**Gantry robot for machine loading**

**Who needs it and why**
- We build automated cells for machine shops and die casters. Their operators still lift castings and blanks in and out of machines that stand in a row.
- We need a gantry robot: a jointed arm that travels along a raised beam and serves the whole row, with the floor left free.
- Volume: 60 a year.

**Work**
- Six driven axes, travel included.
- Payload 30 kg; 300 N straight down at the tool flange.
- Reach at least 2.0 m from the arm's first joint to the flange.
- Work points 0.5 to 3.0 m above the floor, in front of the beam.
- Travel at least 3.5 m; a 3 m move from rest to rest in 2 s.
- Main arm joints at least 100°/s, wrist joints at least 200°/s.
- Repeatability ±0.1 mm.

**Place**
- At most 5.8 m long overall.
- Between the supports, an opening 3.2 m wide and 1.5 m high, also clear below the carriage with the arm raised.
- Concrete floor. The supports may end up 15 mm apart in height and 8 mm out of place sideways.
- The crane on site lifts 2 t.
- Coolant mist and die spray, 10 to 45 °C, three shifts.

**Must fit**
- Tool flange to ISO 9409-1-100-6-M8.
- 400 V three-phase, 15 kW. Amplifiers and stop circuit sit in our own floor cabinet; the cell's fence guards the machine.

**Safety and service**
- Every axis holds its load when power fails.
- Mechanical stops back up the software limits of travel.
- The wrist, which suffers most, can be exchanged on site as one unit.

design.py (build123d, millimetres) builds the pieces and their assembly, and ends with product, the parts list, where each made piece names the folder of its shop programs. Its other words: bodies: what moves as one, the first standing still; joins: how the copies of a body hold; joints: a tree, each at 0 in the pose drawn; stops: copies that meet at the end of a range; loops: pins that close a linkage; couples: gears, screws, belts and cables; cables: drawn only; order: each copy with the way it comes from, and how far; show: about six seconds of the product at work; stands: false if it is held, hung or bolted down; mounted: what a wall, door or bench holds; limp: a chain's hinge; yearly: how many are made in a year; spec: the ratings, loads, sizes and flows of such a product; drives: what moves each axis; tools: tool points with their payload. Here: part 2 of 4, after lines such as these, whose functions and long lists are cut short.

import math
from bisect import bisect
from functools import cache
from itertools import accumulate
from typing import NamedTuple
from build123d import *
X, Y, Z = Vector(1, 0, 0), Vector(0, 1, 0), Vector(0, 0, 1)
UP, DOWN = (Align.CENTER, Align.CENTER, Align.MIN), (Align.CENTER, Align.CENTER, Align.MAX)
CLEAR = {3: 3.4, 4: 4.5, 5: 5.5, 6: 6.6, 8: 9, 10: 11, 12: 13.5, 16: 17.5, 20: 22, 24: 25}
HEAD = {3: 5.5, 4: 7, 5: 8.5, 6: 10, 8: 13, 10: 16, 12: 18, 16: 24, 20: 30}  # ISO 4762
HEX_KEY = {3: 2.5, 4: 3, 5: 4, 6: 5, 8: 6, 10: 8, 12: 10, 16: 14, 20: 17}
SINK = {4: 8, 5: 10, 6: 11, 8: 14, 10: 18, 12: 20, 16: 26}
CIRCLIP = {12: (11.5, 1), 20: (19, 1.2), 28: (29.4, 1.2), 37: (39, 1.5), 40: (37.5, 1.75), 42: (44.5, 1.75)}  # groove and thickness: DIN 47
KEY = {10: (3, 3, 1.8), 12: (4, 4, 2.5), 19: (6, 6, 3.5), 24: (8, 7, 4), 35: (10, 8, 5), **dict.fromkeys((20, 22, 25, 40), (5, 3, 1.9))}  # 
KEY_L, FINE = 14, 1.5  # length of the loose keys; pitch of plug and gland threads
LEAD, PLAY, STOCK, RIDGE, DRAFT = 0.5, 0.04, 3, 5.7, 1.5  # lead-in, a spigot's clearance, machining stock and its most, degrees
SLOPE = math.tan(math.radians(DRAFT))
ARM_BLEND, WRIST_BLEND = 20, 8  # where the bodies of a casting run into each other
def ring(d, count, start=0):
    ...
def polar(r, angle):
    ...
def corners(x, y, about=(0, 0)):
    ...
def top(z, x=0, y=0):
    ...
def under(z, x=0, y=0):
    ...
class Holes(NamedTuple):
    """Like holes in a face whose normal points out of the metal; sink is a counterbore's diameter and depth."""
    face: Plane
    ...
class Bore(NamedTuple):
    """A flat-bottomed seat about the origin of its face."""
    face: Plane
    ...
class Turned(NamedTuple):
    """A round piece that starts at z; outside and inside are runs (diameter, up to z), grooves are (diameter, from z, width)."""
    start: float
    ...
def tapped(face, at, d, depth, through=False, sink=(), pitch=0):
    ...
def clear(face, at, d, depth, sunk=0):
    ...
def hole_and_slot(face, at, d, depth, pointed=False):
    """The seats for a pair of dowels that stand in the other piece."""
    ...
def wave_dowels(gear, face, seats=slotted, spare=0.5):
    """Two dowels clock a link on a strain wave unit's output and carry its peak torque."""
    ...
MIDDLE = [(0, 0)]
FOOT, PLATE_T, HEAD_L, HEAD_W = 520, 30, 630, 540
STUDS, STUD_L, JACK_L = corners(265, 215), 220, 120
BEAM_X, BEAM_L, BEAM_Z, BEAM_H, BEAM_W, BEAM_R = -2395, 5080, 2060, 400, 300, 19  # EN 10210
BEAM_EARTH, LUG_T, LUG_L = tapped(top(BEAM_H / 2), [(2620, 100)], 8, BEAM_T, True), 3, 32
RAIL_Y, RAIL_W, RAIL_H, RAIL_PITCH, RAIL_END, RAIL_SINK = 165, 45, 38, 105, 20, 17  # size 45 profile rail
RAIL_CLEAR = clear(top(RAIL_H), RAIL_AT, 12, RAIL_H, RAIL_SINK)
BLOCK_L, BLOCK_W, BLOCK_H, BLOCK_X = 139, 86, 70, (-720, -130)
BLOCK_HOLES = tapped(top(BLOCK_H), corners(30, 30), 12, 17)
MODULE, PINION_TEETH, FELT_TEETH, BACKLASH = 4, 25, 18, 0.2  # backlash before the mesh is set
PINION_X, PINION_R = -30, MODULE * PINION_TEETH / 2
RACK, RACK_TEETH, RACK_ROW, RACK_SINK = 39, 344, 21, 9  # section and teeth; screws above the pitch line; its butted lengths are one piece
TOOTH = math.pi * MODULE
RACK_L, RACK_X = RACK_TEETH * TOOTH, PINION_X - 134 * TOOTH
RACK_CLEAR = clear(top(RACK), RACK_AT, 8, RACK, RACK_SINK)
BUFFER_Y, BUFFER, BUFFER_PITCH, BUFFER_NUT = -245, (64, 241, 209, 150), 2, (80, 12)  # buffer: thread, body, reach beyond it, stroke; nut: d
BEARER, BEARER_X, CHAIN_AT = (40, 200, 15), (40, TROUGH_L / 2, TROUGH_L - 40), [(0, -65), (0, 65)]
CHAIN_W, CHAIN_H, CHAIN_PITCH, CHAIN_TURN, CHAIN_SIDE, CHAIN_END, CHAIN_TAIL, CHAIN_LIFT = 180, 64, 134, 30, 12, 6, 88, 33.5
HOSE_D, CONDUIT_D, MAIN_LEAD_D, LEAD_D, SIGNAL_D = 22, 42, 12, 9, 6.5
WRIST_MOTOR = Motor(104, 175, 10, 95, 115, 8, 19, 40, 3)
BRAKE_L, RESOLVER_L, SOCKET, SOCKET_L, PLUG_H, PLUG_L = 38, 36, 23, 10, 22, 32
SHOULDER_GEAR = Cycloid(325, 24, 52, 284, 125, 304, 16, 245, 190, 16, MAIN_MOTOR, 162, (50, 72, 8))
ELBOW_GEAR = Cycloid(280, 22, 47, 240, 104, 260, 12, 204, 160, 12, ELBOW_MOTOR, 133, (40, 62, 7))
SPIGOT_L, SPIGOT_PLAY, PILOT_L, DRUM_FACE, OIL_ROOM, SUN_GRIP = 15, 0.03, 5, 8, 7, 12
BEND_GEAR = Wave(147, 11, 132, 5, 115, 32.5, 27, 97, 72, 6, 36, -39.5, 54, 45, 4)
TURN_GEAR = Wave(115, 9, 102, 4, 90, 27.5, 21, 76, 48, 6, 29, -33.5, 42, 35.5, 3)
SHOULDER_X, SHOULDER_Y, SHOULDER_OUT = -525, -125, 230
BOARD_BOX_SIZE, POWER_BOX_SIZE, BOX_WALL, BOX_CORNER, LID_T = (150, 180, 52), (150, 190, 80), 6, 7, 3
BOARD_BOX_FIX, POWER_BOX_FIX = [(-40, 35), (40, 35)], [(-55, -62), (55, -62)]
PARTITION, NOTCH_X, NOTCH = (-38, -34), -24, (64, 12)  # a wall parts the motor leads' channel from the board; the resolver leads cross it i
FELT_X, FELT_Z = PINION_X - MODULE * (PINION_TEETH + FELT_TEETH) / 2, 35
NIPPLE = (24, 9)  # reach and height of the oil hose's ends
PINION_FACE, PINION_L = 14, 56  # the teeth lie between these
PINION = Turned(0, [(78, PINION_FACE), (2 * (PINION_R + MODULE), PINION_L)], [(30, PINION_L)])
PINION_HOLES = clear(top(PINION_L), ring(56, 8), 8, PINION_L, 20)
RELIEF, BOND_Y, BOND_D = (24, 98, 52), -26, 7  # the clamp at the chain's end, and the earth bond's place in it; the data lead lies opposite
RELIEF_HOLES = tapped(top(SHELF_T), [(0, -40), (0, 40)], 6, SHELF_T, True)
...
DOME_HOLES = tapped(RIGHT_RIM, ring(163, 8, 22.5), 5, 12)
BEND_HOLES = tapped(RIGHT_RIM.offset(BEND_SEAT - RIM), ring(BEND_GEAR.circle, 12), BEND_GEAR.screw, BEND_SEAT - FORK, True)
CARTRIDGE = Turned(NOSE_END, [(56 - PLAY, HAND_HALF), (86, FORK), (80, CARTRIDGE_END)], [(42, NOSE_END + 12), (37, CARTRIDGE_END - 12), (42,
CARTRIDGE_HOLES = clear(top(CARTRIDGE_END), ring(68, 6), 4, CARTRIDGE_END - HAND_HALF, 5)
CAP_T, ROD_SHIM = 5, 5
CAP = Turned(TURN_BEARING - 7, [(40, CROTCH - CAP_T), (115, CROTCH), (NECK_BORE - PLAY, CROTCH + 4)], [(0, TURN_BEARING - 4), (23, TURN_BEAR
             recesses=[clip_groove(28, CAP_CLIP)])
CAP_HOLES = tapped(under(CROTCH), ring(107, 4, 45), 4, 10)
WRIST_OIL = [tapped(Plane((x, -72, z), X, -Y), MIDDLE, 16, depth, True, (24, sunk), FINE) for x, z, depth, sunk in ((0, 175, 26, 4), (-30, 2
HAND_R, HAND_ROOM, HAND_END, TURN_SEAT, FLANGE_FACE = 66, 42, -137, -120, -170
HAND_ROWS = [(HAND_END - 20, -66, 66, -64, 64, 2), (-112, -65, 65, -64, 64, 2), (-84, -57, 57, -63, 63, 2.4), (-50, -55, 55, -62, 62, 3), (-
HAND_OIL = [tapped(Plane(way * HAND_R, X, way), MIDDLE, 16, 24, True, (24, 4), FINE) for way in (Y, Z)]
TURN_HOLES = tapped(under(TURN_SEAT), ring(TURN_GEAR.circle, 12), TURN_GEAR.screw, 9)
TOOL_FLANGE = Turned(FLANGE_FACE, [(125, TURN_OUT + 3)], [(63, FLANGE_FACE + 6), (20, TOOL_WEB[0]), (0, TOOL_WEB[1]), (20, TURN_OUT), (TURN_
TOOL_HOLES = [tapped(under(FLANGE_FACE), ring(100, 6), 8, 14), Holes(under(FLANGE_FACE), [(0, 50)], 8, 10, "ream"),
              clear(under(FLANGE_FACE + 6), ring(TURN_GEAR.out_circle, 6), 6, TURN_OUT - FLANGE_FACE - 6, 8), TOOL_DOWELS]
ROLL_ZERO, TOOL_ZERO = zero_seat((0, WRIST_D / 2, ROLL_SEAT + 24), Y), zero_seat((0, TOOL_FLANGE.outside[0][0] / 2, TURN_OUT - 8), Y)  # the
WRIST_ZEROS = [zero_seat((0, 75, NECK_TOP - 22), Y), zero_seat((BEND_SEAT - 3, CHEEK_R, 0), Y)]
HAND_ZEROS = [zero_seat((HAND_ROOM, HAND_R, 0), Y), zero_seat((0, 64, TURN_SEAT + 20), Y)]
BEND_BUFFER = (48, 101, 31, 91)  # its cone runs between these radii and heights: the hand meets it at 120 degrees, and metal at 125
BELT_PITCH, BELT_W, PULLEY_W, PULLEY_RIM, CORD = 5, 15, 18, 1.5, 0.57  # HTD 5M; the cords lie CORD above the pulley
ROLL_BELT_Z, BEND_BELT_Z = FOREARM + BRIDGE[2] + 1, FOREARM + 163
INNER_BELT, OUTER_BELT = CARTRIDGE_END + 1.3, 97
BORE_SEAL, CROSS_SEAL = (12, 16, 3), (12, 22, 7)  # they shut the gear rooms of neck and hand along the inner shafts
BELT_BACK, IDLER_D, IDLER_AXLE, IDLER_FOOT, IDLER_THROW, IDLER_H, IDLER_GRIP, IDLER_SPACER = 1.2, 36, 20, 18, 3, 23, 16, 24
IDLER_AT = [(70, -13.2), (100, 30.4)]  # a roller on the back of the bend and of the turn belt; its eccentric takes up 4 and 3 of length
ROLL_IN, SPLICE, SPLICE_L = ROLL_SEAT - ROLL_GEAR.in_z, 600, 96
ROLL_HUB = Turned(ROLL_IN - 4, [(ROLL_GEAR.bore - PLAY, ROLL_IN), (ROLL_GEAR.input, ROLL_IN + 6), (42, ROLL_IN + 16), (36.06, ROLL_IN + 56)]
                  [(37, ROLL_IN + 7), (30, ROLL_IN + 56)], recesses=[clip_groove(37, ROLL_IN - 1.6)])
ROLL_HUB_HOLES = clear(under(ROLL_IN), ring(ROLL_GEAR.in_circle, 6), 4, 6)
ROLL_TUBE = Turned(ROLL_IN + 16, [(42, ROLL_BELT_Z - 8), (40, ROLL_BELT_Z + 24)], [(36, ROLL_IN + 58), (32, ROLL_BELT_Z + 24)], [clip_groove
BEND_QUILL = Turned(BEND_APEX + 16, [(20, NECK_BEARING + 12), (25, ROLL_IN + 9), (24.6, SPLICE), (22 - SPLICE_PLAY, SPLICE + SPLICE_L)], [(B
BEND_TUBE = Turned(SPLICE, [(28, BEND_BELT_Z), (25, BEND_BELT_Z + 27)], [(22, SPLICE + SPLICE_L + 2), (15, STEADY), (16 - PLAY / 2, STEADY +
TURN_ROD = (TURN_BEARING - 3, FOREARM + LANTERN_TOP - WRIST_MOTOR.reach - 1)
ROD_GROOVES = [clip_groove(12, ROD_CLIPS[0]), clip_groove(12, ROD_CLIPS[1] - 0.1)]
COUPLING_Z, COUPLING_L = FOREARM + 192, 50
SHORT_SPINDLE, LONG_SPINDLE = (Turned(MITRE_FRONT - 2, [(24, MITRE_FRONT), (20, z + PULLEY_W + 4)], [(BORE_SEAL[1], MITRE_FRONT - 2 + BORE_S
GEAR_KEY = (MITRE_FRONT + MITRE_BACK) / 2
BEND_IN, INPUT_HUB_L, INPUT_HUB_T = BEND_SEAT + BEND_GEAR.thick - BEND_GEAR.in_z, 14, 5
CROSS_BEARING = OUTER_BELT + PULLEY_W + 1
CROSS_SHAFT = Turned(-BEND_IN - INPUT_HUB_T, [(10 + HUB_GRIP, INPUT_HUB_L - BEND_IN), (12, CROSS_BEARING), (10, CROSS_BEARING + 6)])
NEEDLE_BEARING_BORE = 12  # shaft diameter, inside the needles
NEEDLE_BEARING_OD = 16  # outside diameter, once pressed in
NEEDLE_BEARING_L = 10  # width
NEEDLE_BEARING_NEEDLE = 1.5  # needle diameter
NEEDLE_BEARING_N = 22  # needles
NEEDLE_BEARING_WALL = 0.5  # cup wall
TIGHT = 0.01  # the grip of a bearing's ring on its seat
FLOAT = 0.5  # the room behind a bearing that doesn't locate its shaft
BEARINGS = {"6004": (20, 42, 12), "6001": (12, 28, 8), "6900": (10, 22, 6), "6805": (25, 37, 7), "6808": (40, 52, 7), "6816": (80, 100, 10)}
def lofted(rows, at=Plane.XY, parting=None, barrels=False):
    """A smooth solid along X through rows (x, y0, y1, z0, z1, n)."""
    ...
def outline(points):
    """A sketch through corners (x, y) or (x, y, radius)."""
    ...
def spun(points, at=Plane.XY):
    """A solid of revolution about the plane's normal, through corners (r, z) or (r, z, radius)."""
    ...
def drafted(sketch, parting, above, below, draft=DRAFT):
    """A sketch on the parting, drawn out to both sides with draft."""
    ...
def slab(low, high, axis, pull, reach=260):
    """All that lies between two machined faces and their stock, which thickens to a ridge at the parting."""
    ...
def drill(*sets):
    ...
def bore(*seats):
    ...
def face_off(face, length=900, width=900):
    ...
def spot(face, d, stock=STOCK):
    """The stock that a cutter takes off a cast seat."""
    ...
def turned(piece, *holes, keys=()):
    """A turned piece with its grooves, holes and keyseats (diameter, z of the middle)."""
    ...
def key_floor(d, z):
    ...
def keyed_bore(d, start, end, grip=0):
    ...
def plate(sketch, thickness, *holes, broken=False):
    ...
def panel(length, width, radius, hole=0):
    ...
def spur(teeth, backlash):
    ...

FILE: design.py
def port(size, way, d, *places, height=0, depth=BOX_WALL):
    """Gland threads in the wall of a box that looks along way."""
    face = Plane((way.X * size[0] / 2, way.Y * size[1] / 2, height or (size[2] + BOX_WALL) / 2), X if way.Y else Y, way)
    return tapped(face, [(p, 0) for p in places], d, depth, True, pitch=FINE)


CHANNEL_Y, SIGNAL_Z = (PARTITION[0] + BOX_WALL - BOARD_BOX_SIZE[1] / 2) / 2, 40
BOARD_PORTS = [port(BOARD_BOX_SIZE, -X, 36, CHANNEL_Y, depth=12), port(BOARD_BOX_SIZE, X, 32, CHANNEL_Y, depth=9),
               port(BOARD_BOX_SIZE, X, 16, -14, 12, height=SIGNAL_Z), port(BOARD_BOX_SIZE, Y, 16, BOARD_PLUGS[0][0], height=SIGNAL_Z)]
POWER_PORTS = [port(POWER_BOX_SIZE, Y, 32, -20), port(POWER_BOX_SIZE, -Y, 32, -18), port(POWER_BOX_SIZE, -Y, 20, 20, 50, depth=8)]
ARM_PORTS = [port(ARM_BOX, X, 36, 14), port(ARM_BOX, -X, 32, -20, 20)]
STANDOFF_HOLES = tapped(top(BOX_WALL, 0, BOARD_Y), BOARD_AT, 3, BOX_WALL, True)


def lid_holes(size):
    return tapped(top(size[2]), corners(size[0] / 2 - BOX_CORNER, size[1] / 2 - BOX_CORNER), 4, 10)


def fixing_holes(at):
    return clear(top(BOX_WALL), at, 6, BOX_WALL)


def box_rooms(size, partition=()):
    """The inside of a box, whole or on both sides of a partition, with its corners left full for the lid's screws."""
    x, y, cut = size[0] / 2 - BOX_WALL, size[1] / 2 - BOX_WALL, 8
    low, high = ([(s * a, s * b) for a, b in ((-x, cut - y), (cut - x, -y), (x - cut, -y), (x, cut - y))] for s in (1, -1))
    rooms = [low + [(x, partition[0]), (-x, partition[0])], high + [(-x, partition[1]), (x, partition[1])]] if partition else [low + high]
    return [outline([(*p, 11) for p in room]) for room in rooms]


def box(size, fixing, *holes, partition=()):
    with BuildPart() as part:
        extrude(panel(*size[:2], BOX_CORNER), size[2])
        with BuildSketch(top(BOX_WALL)):
            add(box_rooms(size, partition))
        extrude(amount=size[2], mode=Mode.SUBTRACT)
        if partition:
            with Locations((NOTCH_X, sum(partition) / 2, size[2])):
                Box(NOTCH[0], 2 * BOX_WALL, NOTCH[1], align=DOWN, mode=Mode.SUBTRACT)
        drill(lid_holes(size), fixing_holes(fixing), *holes)
    return part.part


def lid(size):
    return plate(panel(*size[:2], BOX_CORNER), LID_T, clear(top(LID_T), lid_holes(size).at, 4, LID_T))


def make_board_box():
    return box(BOARD_BOX_SIZE, BOARD_BOX_FIX, STANDOFF_HOLES, *BOARD_PORTS, partition=PARTITION)


def make_power_box():
    return box(POWER_BOX_SIZE, POWER_BOX_FIX, TERMINAL_HOLES, *POWER_PORTS)


def make_arm_box():
    return box(ARM_BOX, ARM_BOX_FIX, *ARM_PORTS)


def make_board_box_lid():
    return lid(BOARD_BOX_SIZE)


def make_power_box_lid():
    return lid(POWER_BOX_SIZE)


def make_arm_box_lid():
    return lid(ARM_BOX)


def make_resolver_board():
    with BuildPart() as board:
        Box(*BOARD, align=UP)
        drill(Holes(top(BOARD[2]), BOARD_AT, 3.2, BOARD[2]))
    return board.part


# Shoulder, upper arm and forearm

def reducer_seat(gear, axis):
    """Bores and threads that take a cycloidal reducer's case."""
    mouth = Plane(axis.offset(DRUM_FACE).origin, axis.x_dir, -axis.z_dir)
    skirt = Bore(mouth, gear.flange + 3, gear.seat - DRUM_FACE, 1)
    return skirt, Bore(skirt.floor, gear.spigot, SPIGOT_L + 2, 1), tapped(skirt.floor, ring(gear.circle, gear.count), 12, 26)


def motor_seat(gear, axis, across):
    """Spot face, pilot, seal seat, shaft hole and threads on the far side of the same wall."""
    face, motor = axis.offset(gear.motor_z), gear.motor
    pilot = Bore(face, motor.pilot, PILOT_L)
    seal = Bore(pilot.floor, gear.seal[1], gear.seal[2] + 1, 1)
    passage = Bore(seal.floor, gear.seal[0] + 6, gear.motor_z - PILOT_L - seal.depth - gear.length - OIL_ROOM + 1, 0)
    return spot(face, across), pilot, seal, passage, tapped(face, motor.holes, motor.screw, motor.screw + 8)


def oil_room(gear, axis):
    """The cored room of a reducer, which runs out of the casting as a print."""
    skirt, case, seat, floor = gear.flange / 2 - STOCK, gear.spigot / 2 - STOCK, gear.seat - STOCK, gear.length + OIL_ROOM
    return spun([(0, -40), (skirt - 3, -40), (skirt, seat, 3), (case, seat), (case, floor, 6), (0, floor)], axis)


SHOULDER_SEAT, SHOULDER_MOTOR_SEAT = reducer_seat(SHOULDER_GEAR, Plane.XY), motor_seat(SHOULDER_GEAR, Plane.XY, 270)
ELBOW_SEAT, ELBOW_MOTOR_SEAT = reducer_seat(ELBOW_GEAR, ELBOW_AXIS), motor_seat(ELBOW_GEAR, ELBOW_AXIS, 168)
ELBOW_SWEEP = Bore(ELBOW_SEAT[0].face.offset(20), 2 * ELBOW_STOP_R + STOP[0] + 6, 20, 0)  # room for the upper arm's stop ears
ELBOW_OIL_SPOTS = [spot(Plane(at), 26) for at in ELBOW_OIL.seats()]


def ear(radius, angle, about=(0, 0)):
    """The outline of a stop ear whose round end is centred at that radius."""
    with BuildSketch() as sketch:
        with Locations(Pos(*about) * Rot(0, 0, angle) * Pos(radius - STOP[0] / 2, 0)):
            SlotCenterToCenter(STOP[0], STOP[0])
    return sketch.sketch


def stop_rib(side):
    crest = [polar(r, side * (90 + SHOULDER_LEAD + angle)) for r, angle in STOP_RIB][::side]
    with BuildSketch() as sketch:
        with BuildLine():
            ThreePointArc(*crest)
            Line(crest[-1], crest[0])
        make_face()
    return sketch.sketch


def shoulder_skin():
    sole, (low, high) = SHOULDER_OUT + 12, DRUM_FOOT
    knees = [(SHOULDER_OUT - 20, low), (SHOULDER_OUT - 20, high)]
    touch = [polar(DRUM_R, math.degrees(math.atan2(y, x) + s * math.acos(DRUM_R / math.hypot(x, y)))) for (x, y), s in zip(knees, (-1, 1))]
    with BuildSketch() as plan:
        with BuildLine():
            Polyline(touch[0], knees[0], (sole, low), (sole, high), knees[1], touch[1])
            ThreePointArc(touch[1], (-DRUM_R, 0), touch[0])
        make_face()
    with BuildPart() as skin:
        add(drafted(plan.sketch, top(DRUM_PARTING), DRUM_L - DRUM_PARTING, DRUM_PARTING - DRUM_FACE + STOCK))
        fillet(skin.faces().sort_by(Axis.Z)[-1].edges().sort_by(Axis.X)[:-1], 18)
        add(Pos(0, 0, DRUM_PARTING) * slab(-SHOULDER_OUT, SHOULDER_OUT, X, Z), mode=Mode.INTERSECT)
        for side in (-1, 1):
            add(drafted(ear(SHOULDER_STOP_R, side * (90 + SHOULDER_LEAD)), top(DRUM_PARTING), DRUM_FACE + STOP_BOSS - DRUM_PARTING, DRUM_PARTING - DRUM_FACE + STOCK))
            add(drafted(stop_rib(side), top(DRUM_PARTING), 15, 5, 5))
    return skin.part


def shoulder_cores():
    floor = SHOULDER_GEAR.motor_z + STOCK
    bell = spun([(0, floor), (BELL_R, floor, 12), (BELL_R - 4, DRUM_L + 40), (0, DRUM_L + 40)])
    window = outline([(100, -152, 7), (188, -128, 10), (188, -84, 10), (212, -84, 10), (212, 114, 10), (188, 114, 10), (188, 157, 10), (72, 166, 7), (150, 108, 150), (186, 0, 150), (160, -90, 150)])
    return [oil_room(SHOULDER_GEAR, Plane.XY), bell, drafted(window, top(DRUM_PARTING), DRUM_L - DRUM_PARTING + 30, DRUM_PARTING + 30, 1.1)]


def make_shoulder_housing():
    with BuildPart() as housing:
        add(shoulder_skin())
        add(shoulder_cores(), mode=Mode.SUBTRACT)
        face_off(DRUM_SOLE)
        face_off(under(DRUM_FACE))
        bore(*SHOULDER_SEAT[:-1], *SHOULDER_MOTOR_SEAT[:-1])
        drill(SHOULDER_SEAT[-1], SHOULDER_MOTOR_SEAT[-1], SHOULDER_STOPS, SHOULDER_OIL, DRUM_FOOT_HOLES, DRUM_DOWELS, DRUM_ZERO)
    return housing.part


def hub_seat(x, z, gear, boss, well):
    """The pilot for a reducer's output, the face under the screw heads, and their holes."""
    floor = top(z + HUB_T, x)
    return Bore(under(z - PILOT_L, x), gear.output, PILOT_L, 1), spot(floor, 2 * well - 10), clear(under(z, x), ring(gear.out_circle, 12), gear.out_screw, HUB_T)


HUB_SEATS = [hub_seat(*hub) for hub in HUBS]
HUB_SPOTS = [spot(seat[0].face, 2 * radius + STOP[0] + 4) for seat, radius in zip(HUB_SEATS, (SHOULDER_STOP_R, ELBOW_STOP_R))]
GATE_STEP, GATE_CUT = top(ARM_PARTING - 34, -SHOULDER_STOP_R - STOP[0] / 2 - 14), (40, 70, 11)  # the flat where the gate is cut off
ELBOW_EARS = [270 - LIFT - end for end in (ELBOW_RANGE[0] - ELBOW_LEAD, ELBOW_RANGE[1] + ELBOW_LEAD)]


def scoop(x, well, wall=0):
    """The dish round a hub's well, or the dish with its wall."""
    low, high = SCOOP
    return spun([(0, low - wall), (well - 6 + wall, low - wall), (well + 55 + wall, high), (0, high)], top(0, x))


def upper_arm_skin():
    with BuildPart() as skin:
        add(lofted(ARM_ROWS, parting=ARM_PARTING, barrels=True))
        for (x, z, gear, boss, well), radius, angles in zip(HUBS, (SHOULDER_STOP_R, ELBOW_STOP_R), ([180], ELBOW_EARS)):
            low = z - PILOT_L - STOCK
            add(spun([(0, low), (boss, low), (boss + (ARM_PARTING - low) * SLOPE, ARM_PARTING - 2), (0, ARM_PARTING - 2)], top(0, x)))
            for angle in angles:
                add(drafted(ear(radius, angle, (x, 0)), top(ARM_PARTING), 4, ARM_PARTING - low))
            add(scoop(x, well), mode=Mode.SUBTRACT)
    return skin.part


def upper_arm_core():
    with BuildPart() as core:
        add(lofted(ARM_ROOM))
        for (x, z, _, boss, well), lip, mouth in zip(HUBS, WELL_LIPS, ARM_MOUTHS):
            floor, belly = z + HUB_T + STOCK, boss - 18
            add(scoop(x, well, 16), mode=Mode.SUBTRACT)
            add(spun([(0, floor), (belly, floor, 10), (belly, lip - 14, 10), (well, lip), (well - 5, 280), (0, 280)], top(0, x)))
            add(lofted(mouth))
    return core.part


def make_upper_arm():
    with BuildPart() as arm:
        add(upper_arm_skin())
        add(upper_arm_core(), mode=Mode.SUBTRACT)
        extrude(GATE_STEP * panel(*GATE_CUT), ARM_PARTING, mode=Mode.SUBTRACT)
        for (pilot, heads, holes), face in zip(HUB_SEATS, HUB_SPOTS):
            bore(face, pilot, heads)
            drill(holes)
        drill(*HOLDER_HOLES, *HUB_DOWEL_SLOTS, *ARM_ZEROS)
    return arm.part


def forearm_skin():
    mouth, rim = ELBOW_FACE + DRUM_FACE - STOCK, ELBOW_BELL[2]
    with BuildPart() as skin:
        add(lofted(TUBE_ROWS, UPRIGHT))
        add(lofted(WING_ROWS, UPRIGHT))
        fillet(skin.edges(Select.NEW), ARM_BLEND)
        add(spun([(0, mouth), (ELBOW_R - 5, mouth), (ELBOW_R, 0), (ELBOW_R - 3, rim, 18), (0, rim)], Plane.YZ))
        fillet(skin.edges(Select.NEW), ARM_BLEND)
        add(slab(FOREARM_END, FOREARM_TOP, Z, X), mode=Mode.INTERSECT)
        add(drafted(ear(ELBOW_STOP_R, -90), Plane.YZ, 10, -mouth))
        for face, (width, height, depth) in ((LOAD_PAD, LOAD_PAD_SIZE), (BOX_PAD, BOX_PAD_SIZE)):
            centre = face.offset(STOCK + 1 - depth / 2).origin
            add(drafted(Pos(centre.Y, centre.Z) * panel(depth, height, 5), Plane.YZ, width / 2, width / 2))
    return skin.part


def forearm_cores():
    back, radius, rim = ELBOW_BELL
    floor, neck = ELBOW_FACE + ELBOW_GEAR.motor_z + STOCK, EXTENSION_SEAT.d / 2 - STOCK
    bell_axis = Plane((0, back, 0), Y, X)
    bell = spun([(0, floor), (radius, floor, 6), (radius, 0), (radius - 6, 230), (0, 230)], bell_axis)
    with BuildPart() as room:
        with BuildSketch(top(BELT_FLOOR, 0, -OFFSET)):
            x, y = BELT_ROOM[0] / 2, BELT_ROOM[1] / 2
            add(outline([(-x, 2 - y, 30), (0, -2 - y), (x, 2 - y, 30), (x, y - 2, 30), (0, y + 2), (-x, y - 2, 30)]))
        extrude(amount=200)
        add(lofted(TUBE_ROOM, UPRIGHT))
        add(lofted(WING_ROOM, UPRIGHT))
        with Locations((0, -OFFSET, BRIDGE[1])):
            Box(BRIDGE[0], 2 * BELT_ROOM[1], BRIDGE[2] - STOCK - BRIDGE[1], align=UP, mode=Mode.SUBTRACT)  # 5.5 under the roll belt
            Cylinder(BRIDGE[0] / 2 - 5, BRIDGE[2] + STOCK - BRIDGE[1], align=UP, mode=Mode.SUBTRACT)
        with Locations((0, -OFFSET, FOREARM_END + 30)):
            Cylinder(neck, 120, align=DOWN)
        add(spun([(0, 0), (ELBOW_R - 6, 0), (ELBOW_R - 6, 76), (ELBOW_R - 24, 86), (ELBOW_R - 24, ELBOW_GEAR.motor_z, 12), (0, ELBOW_GEAR.motor_z)], ELBOW_AXIS), mode=Mode.SUBTRACT)  # walls of drum and bell
        add(bell_axis * sleeve(2 * radius + 30, 0, floor - 20, 120), mode=Mode.SUBTRACT)
        add(slab(FOREARM_END - 50, FOREARM_TOP + 50, Z, X), mode=Mode.INTERSECT)
    return [room.part, oil_room(ELBOW_GEAR, ELBOW_AXIS), bell]


PAD_SPOTS = [spot(LOAD_PAD, 124), spot(BOX_PAD, 102), spot(LEAD_HOLDER_HOLE.face, 30)]
BRIDGE_BORES = [spot(ROLL_BEARING_SEAT.face, 88), ROLL_BEARING_SEAT, Bore(ROLL_BEARING_SEAT.floor, 49, BRIDGE[2] - BRIDGE[1] - 6, 0)]


def make_forearm_housing():
    with BuildPart() as housing:
        add(forearm_skin())
        for core in forearm_cores():
            add(core, mode=Mode.SUBTRACT)
        face_off(COVER_HOLES.face)
        face_off(EXTENSION_SEAT.face)
        bore(*PAD_SPOTS, ELBOW_SWEEP, *ELBOW_SEAT[:-1], *ELBOW_MOTOR_SEAT[:-1], *ELBOW_OIL_SPOTS, *BRIDGE_BORES, EXTENSION_SEAT)
        drill(ELBOW_SEAT[-1], ELBOW_MOTOR_SEAT[-1], ELBOW_STOP, ELBOW_OIL, COVER_HOLES, BRIDGE_HOLES, EXTENSION_HOLES, LOAD_HOLES, ARM_BOX_HOLES, SIGHT_HOLE, LEAD_HOLDER_HOLE, ELBOW_ZERO)
    return housing.part


MOTOR_DECKS = [top(COVER_TOP, -MOTOR_X), top(COVER_TOP, MOTOR_X), top(LANTERN_TOP)]  # roll, bend, turn
DECK_X, LANTERN_FLOOR = 70, 200
MOTOR_PILOTS = [*(Bore(deck, WRIST_MOTOR.pilot + WRIST_MOTOR.slide, COVER_TOP - FOREARM_TOP) for deck in MOTOR_DECKS[:2]),  # room to tension the belts
                Bore(MOTOR_DECKS[2], WRIST_MOTOR.pilot, PILOT_L), Bore(top(LANTERN_FLOOR + 1), 42, 10, 0)]
MOTOR_HOLES = [*(tapped(deck, WRIST_MOTOR.holes, 8, COVER_TOP - FOREARM_TOP, True) for deck in MOTOR_DECKS[:2]), tapped(MOTOR_DECKS[2], WRIST_MOTOR.holes, 8, 14),
               clear(top(COVER_TOP), COVER_AT, 6, COVER_TOP - FOREARM_TOP)]
COVER_BEARING_SEAT = [Bore(under(FOREARM_TOP), BEARINGS["6805"][1], 6 + FLOAT), Bore(under(FOREARM_TOP + 6), 34, 2, 0)]


def motor_cover_skin():
    low = FOREARM_TOP - STOCK
    with BuildPart() as skin:
        for (_, y0, y1, z0, z1, n), high in ((WING_ROWS[-1], COVER_TOP + STOCK), (TUBE_ROWS[-1], LANTERN_TOP + STOCK)):
            lean = (high - low) * SLOPE
            add(lofted([(low, y0, y1, z0, z1, n), (high, y0 + lean, y1 - lean, z0 + lean, z1 - lean, n)], Plane((0, 0, 0), Z, -X)))
        add(spun([(0, LANTERN_FLOOR), (42, LANTERN_FLOOR, 6), (45, LANTERN_TOP + 9), (0, LANTERN_TOP + 9)]), mode=Mode.SUBTRACT)
    return skin.part


def make_motor_cover():
    with BuildPart() as cover:
        add(motor_cover_skin())
        face_off(under(FOREARM_TOP))
        face_off(MOTOR_DECKS[2])
        for side in (-1, 1):
            face_off(top(COVER_TOP, side * (DECK_X + 100)), 200)
        bore(*MOTOR_PILOTS, *COVER_BEARING_SEAT)
        drill(*MOTOR_HOLES)
    return cover.part


EXTENSION_CLEAR = clear(top(EXTENSION_TOP), EXTENSION_HOLES.at, 8, EXTENSION_FLANGE)


def make_extension():
    with BuildPart() as tube:
        add(turned(EXTENSION, EXTENSION_TAPS, EXTENSION_CLEAR))
        add(spun([*WAIST, (WRIST_D, WAIST[-1][1]), (WRIST_D, WAIST[0][1])]), mode=Mode.SUBTRACT)
    return tube.part


# Wrist

def make_roll_housing():
    return turned(ROLL_HOUSING, *ROLL_HOUSING_HOLES, ROLL_ZERO)

def make_roll_flange():
    return turned(ROLL_FLANGE, *ROLL_FLANGE_HOLES)


def lozenge(first, second, length):
    """Two circles of these radii, that far apart along x, and their tangents."""
    angle = math.degrees(math.acos((first - second) / length))
    (a, b), (c, d) = polar(first, angle), polar(second, angle)
    with BuildSketch() as sketch:
        with BuildLine():
            ThreePointArc((a, b), (-first, 0), (a, -b))
            Line((a, -b), (length + c, -d))
            ThreePointArc((length + c, -d), (length + second, 0), (length + c, d))
            Line((length + c, d), (a, b))
        make_face()
    return sketch.sketch


def belt_case(inset=0):
    return lozenge(CASE_R[0] - inset, CASE_R[1] - inset, BEND_APEX)


def cartridge_seat(face, depth):
    return Bore(face, CARTRIDGE.outside[0][0] + PLAY, depth), tapped(face, CARTRIDGE_HOLES.at, 4, 9.5)


NECK_SEATS = [cartridge_seat(Plane((-HAND_HALF, 0, z), Y, -X), 22) for z in (BEND_APEX, TURN_APEX)]
NECK_SPOTS = [Bore(Plane((-HAND_HALF - 14, 0, z), Y, -X), d, 14, 0) for z, d in ((BEND_APEX, 87), (TURN_APEX, 87), ((BEND_APEX + TURN_APEX) / 2, 30))]  # the third opens the web between the cartridges
CASE_FLOOR = LEFT_RIM.offset(CARTRIDGE_END - RIM)
TRUNNION_SEAT = Bore(CASE_FLOOR.offset(FLOAT), BEARINGS["6816"][1], CARTRIDGE_END + FLOAT - FORK + 1, 1)
KEEPER_HOLES = tapped(TRUNNION_SEAT.face, [polar(54.5, angle) for angle in (-50, 50)], 4, TRUNNION_SEAT.depth, True)  # their washers keep the trunnion bearing in
IDLER_HOLES = tapped(TRUNNION_SEAT.face, [(x - IDLER_THROW, y) for x, y in IDLER_AT], 6, TRUNNION_SEAT.depth, True)
KEEPER_SPOTS = [spot(Plane(at), d) for holes, d in ((KEEPER_HOLES, 18), (IDLER_HOLES, IDLER_FOOT + 5)) for at in holes.seats()]
BEND_BORES = [Bore(RIGHT_RIM, BEND_GEAR.flange + 2, RIM - BEND_SEAT), Bore(BEND_HOLES.face, BEND_GEAR.body, BEND_SEAT - FORK + 1)]
NECK_PILOT, CAP_SPOT, CAP_PILOT = Bore(NECK_HOLES.face, NECK_BORE, 12), spot(CAP_HOLES.face, 116, 12), Bore(CAP_HOLES.face, NECK_BORE, 9)


def wrist_skin():
    with BuildPart() as skin:
        add(lofted(NECK_ROWS, ALONG_WRIST))
        extrude(LEFT_RIM.offset(12) * belt_case(), RIM - 18, dir=X)
        fillet(skin.edges(Select.NEW), WRIST_BLEND)
        add(spun([(0, 50), (CHEEK_R, 50), (CHEEK_R, RIM + 12), (0, RIM + 12)], Plane((0, 0, 0), -Z, X)))
        fillet(skin.edges(Select.NEW), WRIST_BLEND)
        add(slab(-RIM, RIM, X, Y), mode=Mode.INTERSECT)
        add(slab(-2 * CHEEK_R, NECK_TOP, Z, Y), mode=Mode.INTERSECT)
        gap = outline([(-120, -FORK), (CROTCH - STOCK - 0.5, -FORK, FORK_ROOT), (CROTCH - STOCK - 0.5, FORK, FORK_ROOT), (-120, FORK)])
        add(drafted(gap, ALONG_WRIST, 95, 95, -1.1), mode=Mode.SUBTRACT)
        for side in (-1, 1):  # an arch lets the hand run on into its buffer
            for y, width, crown in ARCH:
                with BuildSketch(Plane((0, side * y, crown - 30), X, Y)):
                    RectangleRounded(width, 60, 24)
            loft(ruled=True, mode=Mode.SUBTRACT)
    return skin.part


def wrist_cores():
    mouth, room = NECK_BORE / 2 - STOCK, NECK_BORE / 2 + 0.5
    neck = spun([(0, CROTCH - 42), (mouth, CROTCH - 40), (mouth, CROTCH + 4), (room, CROTCH + 8), (room, NECK_TOP - 11), (mouth, NECK_TOP - 7), (mouth, NECK_TOP + 40), (0, NECK_TOP + 42)])
    with BuildPart() as case:
        extrude(CASE_FLOOR * belt_case(CASE_WALL), 80, dir=-X)
        with Locations(*KEEPER_HOLES.seats()):
            Cylinder(7.5, 4, mode=Mode.SUBTRACT)
        with Locations(*IDLER_HOLES.seats()):
            Cylinder(IDLER_FOOT / 2 + 1, 4, mode=Mode.SUBTRACT)
        add(slab(-RIM - 30, RIM, X, Y), mode=Mode.INTERSECT)
    radius = BEND_GEAR.flange / 2 - 2
    return [neck, case.part, spun([(0, BEND_SEAT + STOCK), (radius, BEND_SEAT + STOCK, 3), (radius, RIM + 35), (0, RIM + 38)], Plane.YZ)]


def make_wrist_housing():
    with BuildPart() as housing:
        add(wrist_skin())
        add(wrist_cores(), mode=Mode.SUBTRACT)
        for face in (LEFT_RIM, RIGHT_RIM, NECK_HOLES.face):
            face_off(face)
        bore(NECK_PILOT, CAP_SPOT, CAP_PILOT, *KEEPER_SPOTS, TRUNNION_SEAT, *BEND_BORES, *NECK_SPOTS, *(seat for seat, _ in NECK_SEATS))
        drill(NECK_HOLES, CAP_HOLES, CASE_HOLES, CASE_DOWELS, KEEPER_HOLES, DOME_HOLES, BEND_HOLES, IDLER_HOLES, *WRIST_OIL, *WRIST_ZEROS, *(holes for _, holes in NECK_SEATS))
    return housing.part


CASE_GRIP, DOME_GRIP = 20, 8
BELT_COVER_HOLES = [clear(top(BELT_COVER_H), CASE_HOLES.at, 5, BELT_COVER_H, BELT_COVER_H - CASE_GRIP), *hole_and_slot(under(0), [(x, -y) for x, y in CASE_DOWELS.at], CASE_DOWELS.d, CASE_DOWELS.depth)]
BELT_COVER_SEAT = [spot(under(CROSS_BEARING - RIM), 38), Bore(under(CROSS_BEARING - RIM), BEARINGS["6900"][1], BEARINGS["6900"][2] + FLOAT, 0.3), Bore(under(CROSS_BEARING - RIM + 6), 19, 1, 0)]
DOME_CLEAR = clear(top(24), DOME_HOLES.at, 5, 24, 24 - DOME_GRIP)


def belt_cover_skin():
    with BuildPart() as skin:
        extrude(top(-STOCK) * belt_case(), BELT_COVER_H + STOCK, taper=DRAFT)
        fillet(skin.faces().sort_by(Axis.Z)[-1].edges(), 12)
    return skin.part


def belt_cover_core():
    ceiling = BELT_COVER_H - COVER_WALL
    with BuildPart() as core:
        add(drafted(belt_case(CASE_WALL), top(-STOCK), ceiling + STOCK, 20, 2))
        fillet(core.faces().sort_by(Axis.Z)[-1].edges(), 4)
        add(spun([(0, CROSS_BEARING - RIM - 2), (15, CROSS_BEARING - RIM - 2), (17, ceiling + 1), (0, ceiling + 1)]), mode=Mode.SUBTRACT)
    return core.part


def make_belt_cover():
    with BuildPart() as cover:
        add(belt_cover_skin())
        add(belt_cover_core(), mode=Mode.SUBTRACT)
        face_off(under(0))
        bore(*BELT_COVER_SEAT)
        drill(*BELT_COVER_HOLES)
    return cover.part


def dome_skin():
    return spun([(0, DOME_H), (0, -STOCK), (CHEEK_R, -STOCK), (CHEEK_R - 1, 12, 4), (BEND_GEAR.flange / 2 + 3, 14, 4), (DOME_R, DOME_H, 22)])


def dome_core():
    ceiling, mouth = DOME_H - COVER_WALL, BEND_GEAR.flange / 2
    return spun([(0, ceiling), (DOME_R - 4, ceiling, 16), (mouth - 1, 8, 10), (mouth, -STOCK), (mouth - 2, -25), (0, -25)])


def make_reducer_cover():
    with BuildPart() as cover:
        add(dome_skin())
        add(dome_core(), mode=Mode.SUBTRACT)
        face_off(under(0))
        drill(DOME_CLEAR)
    return cover.part


CAP_CLEAR = clear(under(CROTCH - CAP_T), CAP_HOLES.at, 4, CAP_T)


def make_bearing_cap():
    return turned(CAP, CAP_CLEAR)


def make_bend_buffer():
    (outer, rim, inner, tip), (boss, back) = BEND_BUFFER, CAP.outside[0]
    return spun([(boss / 2, back), (outer + 0.5, back), (outer, rim, 1), (inner, tip, 3), (boss / 2 + 0.5, tip, 1)])


HAND_LEFT, HAND_RIGHT = Plane((-HAND_HALF, 0, 0), Z, -X), Plane((HAND_HALF, 0, 0), Y, X)
BEND_OUT, HAND_GRIP = BEND_SEAT + BEND_GEAR.thick - BEND_GEAR.out_z, 12
HAND_SIDE_SEAT, HAND_NOSE_SEAT = cartridge_seat(HAND_LEFT, HAND_HALF - HAND_ROOM + 1), cartridge_seat(Plane((0, 0, -HAND_HALF), Y, -Z), HAND_HALF - 32)
HAND_BORES = [Bore(under(HAND_END), TURN_GEAR.flange + 2, TURN_SEAT - HAND_END), Bore(under(TURN_SEAT), TURN_GEAR.body, -HAND_HALF - TURN_SEAT)]
HAND_CHEEKS = [Bore(face.offset(7), 2 * HAND_R + 4, 7, 0) for face in (HAND_LEFT, HAND_RIGHT)]
HAND_PILOT = Bore(HAND_RIGHT, BEND_GEAR.output, HAND_HALF - BEND_OUT)
HAND_SEAL_SEAT, HAND_DOWELS = Bore(HAND_PILOT.floor, CROSS_SEAL[1], CROSS_SEAL[2] + 1), wave_dowels(BEND_GEAR, HAND_PILOT.floor)
HAND_HOLES = [clear(HAND_PILOT.floor, ring(BEND_GEAR.out_circle, 6), 6, HAND_GRIP), Holes(HAND_PILOT.floor, MIDDLE, 16, BEND_OUT - 30, through=True), HAND_DOWELS]
DRIVER_HOLES = Holes(Plane((-HAND_HALF, 0, 0), Y, -X), HAND_HOLES[0].at, SINK[6], HAND_HALF + BEND_OUT - HAND_GRIP, "flat")


def hand_skin():
    with BuildPart() as skin:
        add(spun([(0, -HAND_R), (HAND_R, -HAND_R, 14), (HAND_R, HAND_R, 14), (0, HAND_R)], Plane((0, 0, 0), Z, X)))
        add(slab(-HAND_HALF, HAND_HALF, X, Y), mode=Mode.INTERSECT)
        add(lofted(HAND_ROWS, ALONG_WRIST))
        fillet(skin.edges(Select.NEW), WRIST_BLEND)
        add(slab(HAND_END, HAND_R, Z, Y), mode=Mode.INTERSECT)
    return skin.part


def hand_core():
    small, body, mouth = (seat.d / 2 - STOCK for seat in (HAND_NOSE_SEAT[0], *HAND_BORES[::-1]))
    with BuildPart() as core:
        add(spun([(0, HAND_END - 42), (mouth, HAND_END - 40), (mouth, TURN_SEAT - STOCK), (body, TURN_SEAT - STOCK), (body, -HAND_HALF - STOCK), (small - 1, -HAND_HALF - STOCK), (small - 1, -10), (0, -10)]))
        add(spun([(0, -HAND_HALF - 41), (small, -HAND_HALF - 40), (small, -HAND_ROOM), (HAND_ROOM + 2, -HAND_ROOM, 3), (HAND_ROOM + 2, HAND_ROOM, 3), (0, HAND_ROOM)], Plane((0, 0, 0), Z, X)))
    return core.part


def make_hand():
    with BuildPart() as hand:
        add(hand_skin())
        add(hand_core(), mode=Mode.SUBTRACT)
        face_off(under(HAND_END))
        bore(*HAND_CHEEKS, HAND_SIDE_SEAT[0], HAND_NOSE_SEAT[0], HAND_PILOT, HAND_SEAL_SEAT, *HAND_BORES)
        drill(HAND_SIDE_SEAT[1], HAND_NOSE_SEAT[1], TURN_HOLES, DRIVER_HOLES, *HAND_HOLES, *HAND_OIL, *HAND_ZEROS)
    return hand.part


def make_tool_flange():
    return turned(TOOL_FLANGE, *TOOL_HOLES, TOOL_ZERO)


def make_cartridge():
    return turned(CARTRIDGE, CARTRIDGE_HOLES)


SHORT_KEYS, LONG_KEYS = ([(20, GEAR_KEY), (20, z + PULLEY_W / 2)] for z in (INNER_BELT, OUTER_BELT))
CROSS_KEYS = [(10, 4.5 - BEND_IN), (12, OUTER_BELT + PULLEY_W / 2)]
ROLL_KEYS, BEND_KEYS = [(40, ROLL_BELT_Z + PULLEY_W / 2)], [(25, BEND_BELT_Z + PULLEY_W / 2)]
QUILL_KEYS, ROD_KEYS = [(20, BEND_APEX + GEAR_KEY), (22, SPLICE + 12)], [(12, TURN_APEX - GEAR_KEY), (12, COUPLING_Z + 8)]
SPLICE_KEYWAY = 22


def make_short_spindle():
    return turned(SHORT_SPINDLE, keys=SHORT_KEYS)


def make_long_spindle():
    return turned(LONG_SPINDLE, keys=LONG_KEYS)


def make_cross_shaft():
    return turned(CROSS_SHAFT, keys=CROSS_KEYS)


def make_roll_hub():
    return turned(ROLL_HUB, ROLL_HUB_HOLES)


def make_roll_tube():
    return turned(ROLL_TUBE, keys=ROLL_KEYS)


def make_bend_quill():
    return turned(BEND_QUILL, keys=QUILL_KEYS)


def make_bend_tube():
    with BuildPart() as tube:
        add(turned(BEND_TUBE, keys=BEND_KEYS))
        keyed_bore(22, SPLICE, SPLICE + SPLICE_KEYWAY)
    return tube.part


def make_turn_rod():
    return turned(Turned(TURN_ROD[0], [(12, TURN_ROD[1])], grooves=ROD_GROOVES), keys=ROD_KEYS)


def input_hub(gear, shaft):
    """The blank and the holes of a hub that takes a keyed shaft into a strain wave unit."""
    start, end = gear.in_z - INPUT_HUB_T, gear.in_z + INPUT_HUB_L
    return Turned(start, [(gear.input, gear.in_z), (gear.bore - PLAY, end)], [(shaft, end)]), clear(under(start), ring(gear.in_circle, 6), gear.in_screw, INPUT_HUB_T)


def keyed_hub(blank, holes):
    (shaft, end), = blank.inside
    with BuildPart() as hub:
        add(turned(blank, holes))
        keyed_bore(shaft, blank.start, end)
    return hub.part


BEND_HUB, TURN_HUB = input_hub(BEND_GEAR, 10), input_hub(TURN_GEAR, 20)


def make_bend_hub():
    return keyed_hub(*BEND_HUB)


def make_turn_hub():
    return keyed_hub(*TURN_HUB)


# Bought: fasteners and small parts

def hexagon(across, start, height, mode=Mode.ADD):
    extrude(top(start) * outline(ring(across / math.cos(math.pi / 6), 6)), height, dir=Z, mode=mode)


def sleeve(outer, inner, start, end):
    return spun([(inner / 2, start), (outer / 2, start), (outer / 2, end), (inner / 2, end)])


def shank(d, length):
    tip = min(0.12 * d, 0.6)
    return [(0, -length), (d / 2 - tip, -length), (d / 2, tip - length), (d / 2, 0)]


@cache
def make_screw(d, length):
    with BuildPart() as screw:
        add(spun([*shank(d, length), (HEAD[d] / 2, 0), (HEAD[d] / 2, 0.9 * d), (HEAD[d] / 2 - 0.09 * d, d), (0, d)]))
        hexagon(HEX_KEY[d], 0.45 * d, d, Mode.SUBTRACT)
    return screw.part


def make_set_screw():
    with BuildPart() as screw:
        add(spun([*shank(5, 8), (0, 0)]))
        hexagon(2.5, -3, 3, Mode.SUBTRACT)
    return screw.part


def make_bolt(d, length, across, head):
    with BuildPart() as screw:
        add(spun([*shank(d, length), (0, 0)]))
        hexagon(across, 0, head)
    return screw.part


def make_anchor():
    with BuildPart() as anchor:
        add(spun([*shank(20, PLATE_T), (22, 0), (22, 4), (10, 4), (10, 34), (8, 36), (0, 36)]))
        hexagon(30, 4, 18)
    return anchor.part


def make_stud():
    return spun([*shank(24, STUD_L), (0, 0)])


def make_nut(d, height, across):
    with BuildPart() as nut:
        hexagon(across, 0, height)
        add(spun([(d / 2, 0), (across / 2, 0), (0.6 * across, d / 8), (0.6 * across, height - d / 8), (across / 2, height), (d / 2, height)]), mode=Mode.INTERSECT)
    return nut.part


@cache
def make_key(d):
    with BuildPart() as key:
        with BuildSketch():
            SlotOverall(KEY_L, KEY[d][0])
        extrude(amount=KEY[d][1])
    return key.part


def make_circlip(d):
    groove, thick = CIRCLIP[d]
    band, lug = 0.06 * d + 1.4, min(d / 10, 2)
    back = groove / 2 + (band if groove < d else -band)
    with BuildPart() as clip:
        with BuildSketch():
            Circle(max(back, groove / 2))
            Circle(min(back, groove / 2), mode=Mode.SUBTRACT)
            with Locations(*(polar(back, s * 200 / back) for s in (-1, 1))):
                Circle(lug)
                Circle(0.45 * lug, mode=Mode.SUBTRACT)
            Rectangle(d, 3.4, align=(Align.MIN, Align.CENTER), mode=Mode.SUBTRACT)
        extrude(amount=thick)
    return clip.part


def make_dowel(d, length):
    return turned(Turned(0, [(d, length)]))


def make_inner_ring(size):
    d, outer, width = BEARINGS[size]
    return sleeve(d + 0.32 * (outer - d), d - TIGHT, 0, width)


def make_outer_ring(size):
    d, outer, width = BEARINGS[size]
    return turned(Turned(0, [(outer + TIGHT, width)], [(d + 0.32 * (outer - d) + 0.4, width)]))


def make_needle_bearing_cup():
    with BuildPart() as cup:
        Cylinder(NEEDLE_BEARING_OD / 2, NEEDLE_BEARING_L)
        fillet(cup.edges().filter_by(GeomType.CIRCLE), 0.8 * NEEDLE_BEARING_WALL)  # drawn and rolled over
        Cylinder(NEEDLE_BEARING_OD / 2 - NEEDLE_BEARING_WALL, NEEDLE_BEARING_L - 2 * NEEDLE_BEARING_WALL, mode=Mode.SUBTRACT)
        Cylinder(NEEDLE_BEARING_BORE / 2 + 0.2 * NEEDLE_BEARING_NEEDLE, NEEDLE_BEARING_L, mode=Mode.SUBTRACT)  # the lips keep the cage in
    return Pos(0, 0, NEEDLE_BEARING_L / 2) * cup.part


def make_needle_bearing_needles():
    middle, room = (NEEDLE_BEARING_BORE + NEEDLE_BEARING_NEEDLE) / 2, NEEDLE_BEARING_L - 2 * NEEDLE_BEARING_WALL
    with BuildPart() as needles:
        Cylinder(middle + 0.25 * NEEDLE_BEARING_NEEDLE, room - 0.2)  # the cage
        Cylinder(middle - 0.2 * NEEDLE_BEARING_NEEDLE, room, mode=Mode.SUBTRACT)
        with PolarLocations(middle, NEEDLE_BEARING_N):
            Cylinder(NEEDLE_BEARING_NEEDLE / 2 - 0.01, room - 0.4 * NEEDLE_BEARING_NEEDLE - 0.6)
    return Pos(0, 0, NEEDLE_BEARING_L / 2) * needles.part


def make_seal(d, outer, width):
    r, h = d / 2, (outer - d) / 2
    lip = [(0.93, 0), (1, 0.1), (1, 1), (0.74, 1), (0.74, 0.3), (0.3, 0.3), (0.3, 0.9), (0.15, 0.9), (-0.02, 0.7), (0.14, 0.3), (0.14, 0)]
    return spun([(r + a * h, b * width) for a, b in lip])


def make_spindle_cap():
    return turned(Turned(0, [(SHORT_SPINDLE.inside[1][0] + 0.3, 7)], [(0, 2), (9, 7)]))


def make_earth_lug():
    with BuildPart() as lug:
        with BuildSketch():
            with Locations((6, 0)):
                SlotOverall(28, 16)
            Circle(4.2, mode=Mode.SUBTRACT)
        extrude(amount=LUG_T)
        add(Plane.YZ * Pos(0, 5) * sleeve(9, 6, 14, LUG_L))
    return lug.part


def holder_eye(height):
    return Pos(0, 0, height) * Rot(0, -HOLDER_TILT, 0)


def make_cable_holder(height):
    with BuildPart() as holder:
        add(spun([*shank(16, 24), (12, 0), (12, 14), (9, 17), (9, height - 31), (0, height - 31)]))
        hexagon(24, 2, 10)
        add(holder_eye(height) * spun([(CONDUIT_D / 2 + 1, -20, 4), (CONDUIT_D / 2 + 14, -20, 8), (CONDUIT_D / 2 + 14, 20, 8), (CONDUIT_D / 2 + 1, 20, 4)], Plane.YZ))
    return holder.part


def make_buffer():
    """A hydraulic buffer: threaded body, neck, rod and button, which meets the neck at the end of the stroke."""
    d, length, height, stroke = BUFFER
    button = height - 14
    return spun([*shank(d, length), (26, 0), (26, button - stroke), (10, button - stroke), (10, button), (25, button), (25, height - 1), (24, height), (0, height)])


def make_screw_plug(d):
    with BuildPart() as plug:  # DIN 908
        add(spun([*shank(d, 12), (d / 2 + 2.5, 0), (d / 2 + 2.5, 3), (0, 3)]))
        hexagon(d / 2, -4, 7, Mode.SUBTRACT)
    return plug.part


def make_gland(d, cable, at=MIDDLE):
    outer, height = max(d + 2, cable + 6), d / 2 + 12
    with BuildPart() as gland:
        add(spun([*shank(d, BOX_WALL), (outer / 2, 0), (outer / 2, height, 5), (0, height)]))
        hexagon(outer + 2, 0, 5)
        drill(Holes(top(height), at, min(cable, d - 5), height + BOX_WALL), Holes(top(height), at, cable, height - 6))
    return gland.part


def make_standoff():
    with BuildPart() as standoff:
        hexagon(5.5, 0, STANDOFF_H)
        add(spun([*shank(3, 5), (0, 0)]))
        drill(tapped(top(STANDOFF_H), MIDDLE, 3, 6))
    return standoff.part


def make_terminals():
    length, width, height = TOP_HAT
    half = [(13.5, 0), (13.5, height - 1), (width / 2, height - 1), (width / 2, height), (12.5, height), (12.5, 1)]
    with BuildPart() as strip:
        extrude(Plane.YZ * outline(half + [(-y, z) for y, z in half[::-1]]), length / 2, both=True)
        with Locations((0, 0, height - 2)), GridLocations(TERMINAL[0], 0, TERMINAL_COUNT, 1):
            Box(TERMINAL[0] - 0.4, TERMINAL[1], TERMINAL[2] - height + 2, align=UP)
        drill(clear(top(1), TERMINAL_HOLES.at, 4, 1))
    return strip.part


def make_supply_socket():
    with BuildPart() as socket:
        extrude(panel(57, 150, 5), CHAIN_END)
        extrude(panel(57, 112, 5), 50)
        extrude(top(35) * panel(34, 96, 2), 15, mode=Mode.SUBTRACT)
        add(Plane.YZ * Pos(0, CHAIN_LIFT) * sleeve(32, HOSE_D, 28, 55))
        for y, d in ((BOND_Y, BOND_D), (-BOND_Y, SIGNAL_D)):
            add(Plane.YZ * Pos(y, CHAIN_LIFT) * sleeve(15, d, 28, 48))
        drill(clear(top(CHAIN_END), CHAIN_AT, 6, CHAIN_END))
    return socket.part


def make_chain_clamp():
    with BuildPart() as clamp:
        extrude(panel(*RELIEF[:2], 3), RELIEF[2])
        drill(clear(top(RELIEF[2]), RELIEF_HOLES.at, 6, RELIEF[2]), *(Holes(Plane.YZ.offset(RELIEF[0] / 2), [(y, CHAIN_LIFT)], d, RELIEF[0]) for y, d in ((0, HOSE_D), (BOND_Y, BOND_D), (-BOND_Y, SIGNAL_D))))
    return clamp.part


def chain_eye(x, swing):
    """The pin's hole and the slot that stops the next link's dog."""
    with Locations((x, 0)):
        Circle(10.1, mode=Mode.SUBTRACT)
        SlotArc(Edge.make_circle(21, start_angle=swing[0], end_angle=swing[1]), 8.4, mode=Mode.SUBTRACT)


def chain_side(sketch, start, end, sides=(-1, 1)):
    for side in sides:
        extrude(Plane.XZ.offset(side * (CHAIN_W / 2 - start)) * sketch, end - start, dir=Y * side)


def crossbars(play):
    with Locations(*((x, 0, z) for x, z in corners(CHAIN_PITCH / 4, CHAIN_H / 2 - 10))):
        Box(26, CHAIN_W - 2 * CHAIN_SIDE - play, 6)


def make_outer_link():
    with BuildSketch() as side:
        SlotCenterToCenter(CHAIN_PITCH, CHAIN_H)
        chain_eye(CHAIN_PITCH / 2, (0, CHAIN_TURN))
        chain_eye(-CHAIN_PITCH / 2, (180 - CHAIN_TURN, 180))
    with BuildPart() as link:
        chain_side(side.sketch, 0, CHAIN_SIDE / 2 - 0.1)
        chain_side(panel(CHAIN_PITCH - CHAIN_H - 2, CHAIN_H, 2), 0, CHAIN_SIDE + 1)
        crossbars(0.4)
    return link.part


def make_inner_link():
    with BuildSketch() as side:
        SlotCenterToCenter(CHAIN_PITCH, CHAIN_H)
    with BuildSketch() as pins:
        RectangleRounded(CHAIN_PITCH - CHAIN_H - 2, CHAIN_H, 2)
        for spacing, radius in ((CHAIN_PITCH, 10), (CHAIN_PITCH - 42, 4)):
            with GridLocations(spacing, 0, 2, 1):
                Circle(radius)
    with BuildPart() as link:
        chain_side(side.sketch, CHAIN_SIDE / 2, CHAIN_SIDE)
        chain_side(pins.sketch, 0, CHAIN_SIDE / 2)
        crossbars(0)
    return link.part


def make_chain_bracket(hand):
    with BuildSketch() as side:
        Circle(CHAIN_H / 2)
        add(outline([(0, -CHAIN_H / 2), (0, CHAIN_H / 2), (-CHAIN_TAIL - 18, CHAIN_H / 2, 6), (-CHAIN_TAIL - 18, -CHAIN_H / 2)]))
        chain_eye(0, (-CHAIN_TURN, CHAIN_TURN))
    with BuildPart() as bracket:
        chain_side(side.sketch, 0, CHAIN_SIDE / 2 - 0.1, [-hand])
        with Locations((-CHAIN_TAIL, hand * (CHAIN_W / 2 - 20), -CHAIN_LIFT)):
            Box(36, 40, CHAIN_END, align=UP)
        drill(clear(top(CHAIN_END - CHAIN_LIFT, -CHAIN_TAIL), CHAIN_AT, 6, CHAIN_END))
    return bracket.part


# Bought: guides and drives

def rail_section(gap=0):
    half = [(RAIL_W / 2, 0), (RAIL_W / 2, 12), (RAIL_W / 2 - 6, 18), (RAIL_W / 2 - 6, 22), (RAIL_W / 2, 28), (RAIL_W / 2, RAIL_H - 4), (RAIL_W / 2 - 4, RAIL_H + gap)]
    return outline([(y + gap, z) for y, z in half] + [(-y - gap, z) for y, z in half[::-1]])


def make_rail():
    with BuildPart() as rail:
        extrude(Plane.YZ * rail_section(), BEAM_L, dir=X)
        drill(RAIL_CLEAR)
    return rail.part


def make_guide_block():
    with BuildPart() as block:
        with Locations((0, 0, 9.5)):
            Box(97, BLOCK_W, BLOCK_H - 9.5, align=UP)
            Box(BLOCK_L, BLOCK_W - 2, BLOCK_H - 20, align=UP)  # end caps with wipers
        extrude(Plane.YZ * rail_section(0.05), BLOCK_L, both=True, mode=Mode.SUBTRACT)
        drill(BLOCK_HOLES)
    return block.part


def make_rack():
    lean = math.tan(math.radians(20))
    tooth = [(s * (TOOTH / 4 + h * lean), h - RACK_ROW) for s, h in ((-1, 1.25 * MODULE), (-1, -MODULE), (1, -MODULE), (1, 1.25 * MODULE))]
    root, back = tooth[0][1], RACK - MODULE - RACK_ROW
    teeth = [((k + 0.5) * TOOTH + x, y) for k in range(RACK_TEETH) for x, y in tooth]
    with BuildPart() as rack:
        with BuildSketch():
            Polygon((0, back), (0, root), *teeth, (RACK_L, root), (RACK_L, back), align=None)
        extrude(amount=RACK)
        drill(RACK_CLEAR)
    return rack.part


def make_pinion():
    with BuildPart() as pinion:
        add(turned(PINION, PINION_HOLES))
        with BuildSketch() as gaps:
            Circle(PINION_R + 2 * MODULE)
            add(spur(PINION_TEETH, BACKLASH), mode=Mode.SUBTRACT)
            fillet(gaps.vertices().sort_by_distance((0, 0, 0))[:2 * PINION_TEETH], 0.45 * MODULE)
        extrude(amount=PINION_L, mode=Mode.SUBTRACT)
    return pinion.part


def make_felt_pinion():
    with BuildPart() as felt:
        extrude(spur(FELT_TEETH, 2 * BACKLASH), 30, dir=Z)
        Hole(6.05)
    return felt.part


def with_nipple(points, way):
    """A turned part on an M10 stud, with a banjo nipple for the oil hose."""
    with BuildPart() as part:
        add(spun([*shank(10, 14), *points]))
        add(Plane((0, 0, NIPPLE[1]), Y, way) * sleeve(8, 4, 5, NIPPLE[0]))
    return part.part


def make_felt_axle():
    return with_nipple([(9, 0), (9, FELT_Z - 0.1), (6, FELT_Z - 0.1), (6, FELT_Z + 30.1), (9, FELT_Z + 30.1), (9, FELT_Z + 34), (0, FELT_Z + 34)], -X)


def make_lubricator():
    return with_nipple([(12, 0), (12, 16), (30, 24), (30, 84, 6), (0, 84)], X)


def motor_body(motor):
    """The ribbed section of a motor, with its corners cut back for the flange screws."""
    side, land = motor.frame / 2, motor.holes[0][0] - HEAD[motor.screw] / 2 - 1 - motor.slide / 2
    quarter = [(side, -land), *((side - cut, y * land) for s in (-0.7, 0.6) for cut, y in ((0, s), (2, s), (2, s + 0.1), (0, s + 0.1))), (side, land), (land, land)]
    return outline([tuple(Vector(p).rotate(Axis.Z, turn))[:2] for turn in (0, 90, 180, 270) for p in quarter])


def sockets(motor):
    """The power socket on the brake housing and the signal socket on the resolver cap."""
    return [Plane((0, -motor.frame / 2, motor.length - z), X, -Y) for z in (RESOLVER_L + BRAKE_L / 2, RESOLVER_L / 2)]

def make_stator(motor):
    end = motor.length - RESOLVER_L - BRAKE_L
    with BuildPart() as stator:
        with BuildSketch():
            Rectangle(motor.frame, motor.frame)
            Circle(motor.across / 2, mode=Mode.INTERSECT)
        extrude(amount=motor.flange)
        extrude(top(motor.flange) * motor_body(motor), end - motor.flange, dir=Z)
        add(turned(Turned(-3, [(motor.pilot - PLAY, 1)])))
        add(sleeve(0.55 * motor.frame + 1, 0, motor.flange + 8, end - 8), mode=Mode.SUBTRACT)
        Hole(motor.shaft / 2 + 0.05)
        drill(clear(top(motor.flange), motor.holes, motor.screw, motor.flange))
        if motor.slide:
            with BuildSketch():
                with Locations(*motor.holes):
                    SlotOverall(motor.screw + motor.slide, CLEAR[motor.screw])
            extrude(amount=motor.flange, mode=Mode.SUBTRACT)
    return stator.part


def make_rotor(motor):
    end, (wide, high, sunk) = motor.length - RESOLVER_L - BRAKE_L, KEY[motor.shaft]
    runs = [(motor.shaft, motor.flange + 10), (0.55 * motor.frame, end - 10), (motor.shaft, end + 4),  # magnets
            (0.6 * motor.frame, end + 10), (motor.shaft, end + BRAKE_L + 6), (motor.shaft + 10, motor.length - 12)]  # brake disc, resolver rotor
    with BuildPart() as rotor:
        add(turned(Turned(-motor.reach, runs), motor.centre))
        with BuildSketch(key_floor(motor.shaft, -motor.reach / 2 - 2)):
            SlotOverall(motor.reach - 10, wide)
        extrude(amount=high)
    return rotor.part


def make_brake(motor):
    start = motor.length - RESOLVER_L - BRAKE_L
    with BuildPart() as brake:
        extrude(top(start) * motor_body(motor), BRAKE_L, dir=Z)
        add(sockets(motor)[0] * sleeve(SOCKET, 17, 0, SOCKET_L))
        add(sleeve(0.6 * motor.frame + 2, 0, start, start + 10.3), mode=Mode.SUBTRACT)
        drill(Holes(under(start), MIDDLE, motor.shaft + 1, BRAKE_L))
    return brake.part


def make_resolver(motor):
    start = motor.length - RESOLVER_L
    with BuildPart() as cap:
        extrude(top(start) * motor_body(motor), RESOLVER_L - 4, dir=Z)
        add(spun([(0, start), (0.46 * motor.frame, start), (0.46 * motor.frame, motor.length, 3), (0, motor.length)]))
        add(sockets(motor)[1] * sleeve(SOCKET, 17, 0, SOCKET_L))
        drill(Holes(under(start), MIDDLE, motor.shaft + 11, RESOLVER_L - 10))
    return cap.part


def make_motor_plug():
    with BuildPart() as plug:
        add(spun([(SOCKET / 2, 0), (14, 0), (14, 12), (13, 13), (13, PLUG_H + 13, 4), (0, PLUG_H + 13), (0, SOCKET_L + 1), (SOCKET / 2, SOCKET_L + 1)]))
        add(spun([(0, 0), (8, 0), (8, 18), (9.5, 18), (9.5, PLUG_L, 3), (0, PLUG_L)], Plane((0, 0, PLUG_H), Y, X)))
    return plug.part


def cycloid_taps(gear):
    return tapped(under(0), ring(gear.out_circle, 12), gear.out_screw, 26)
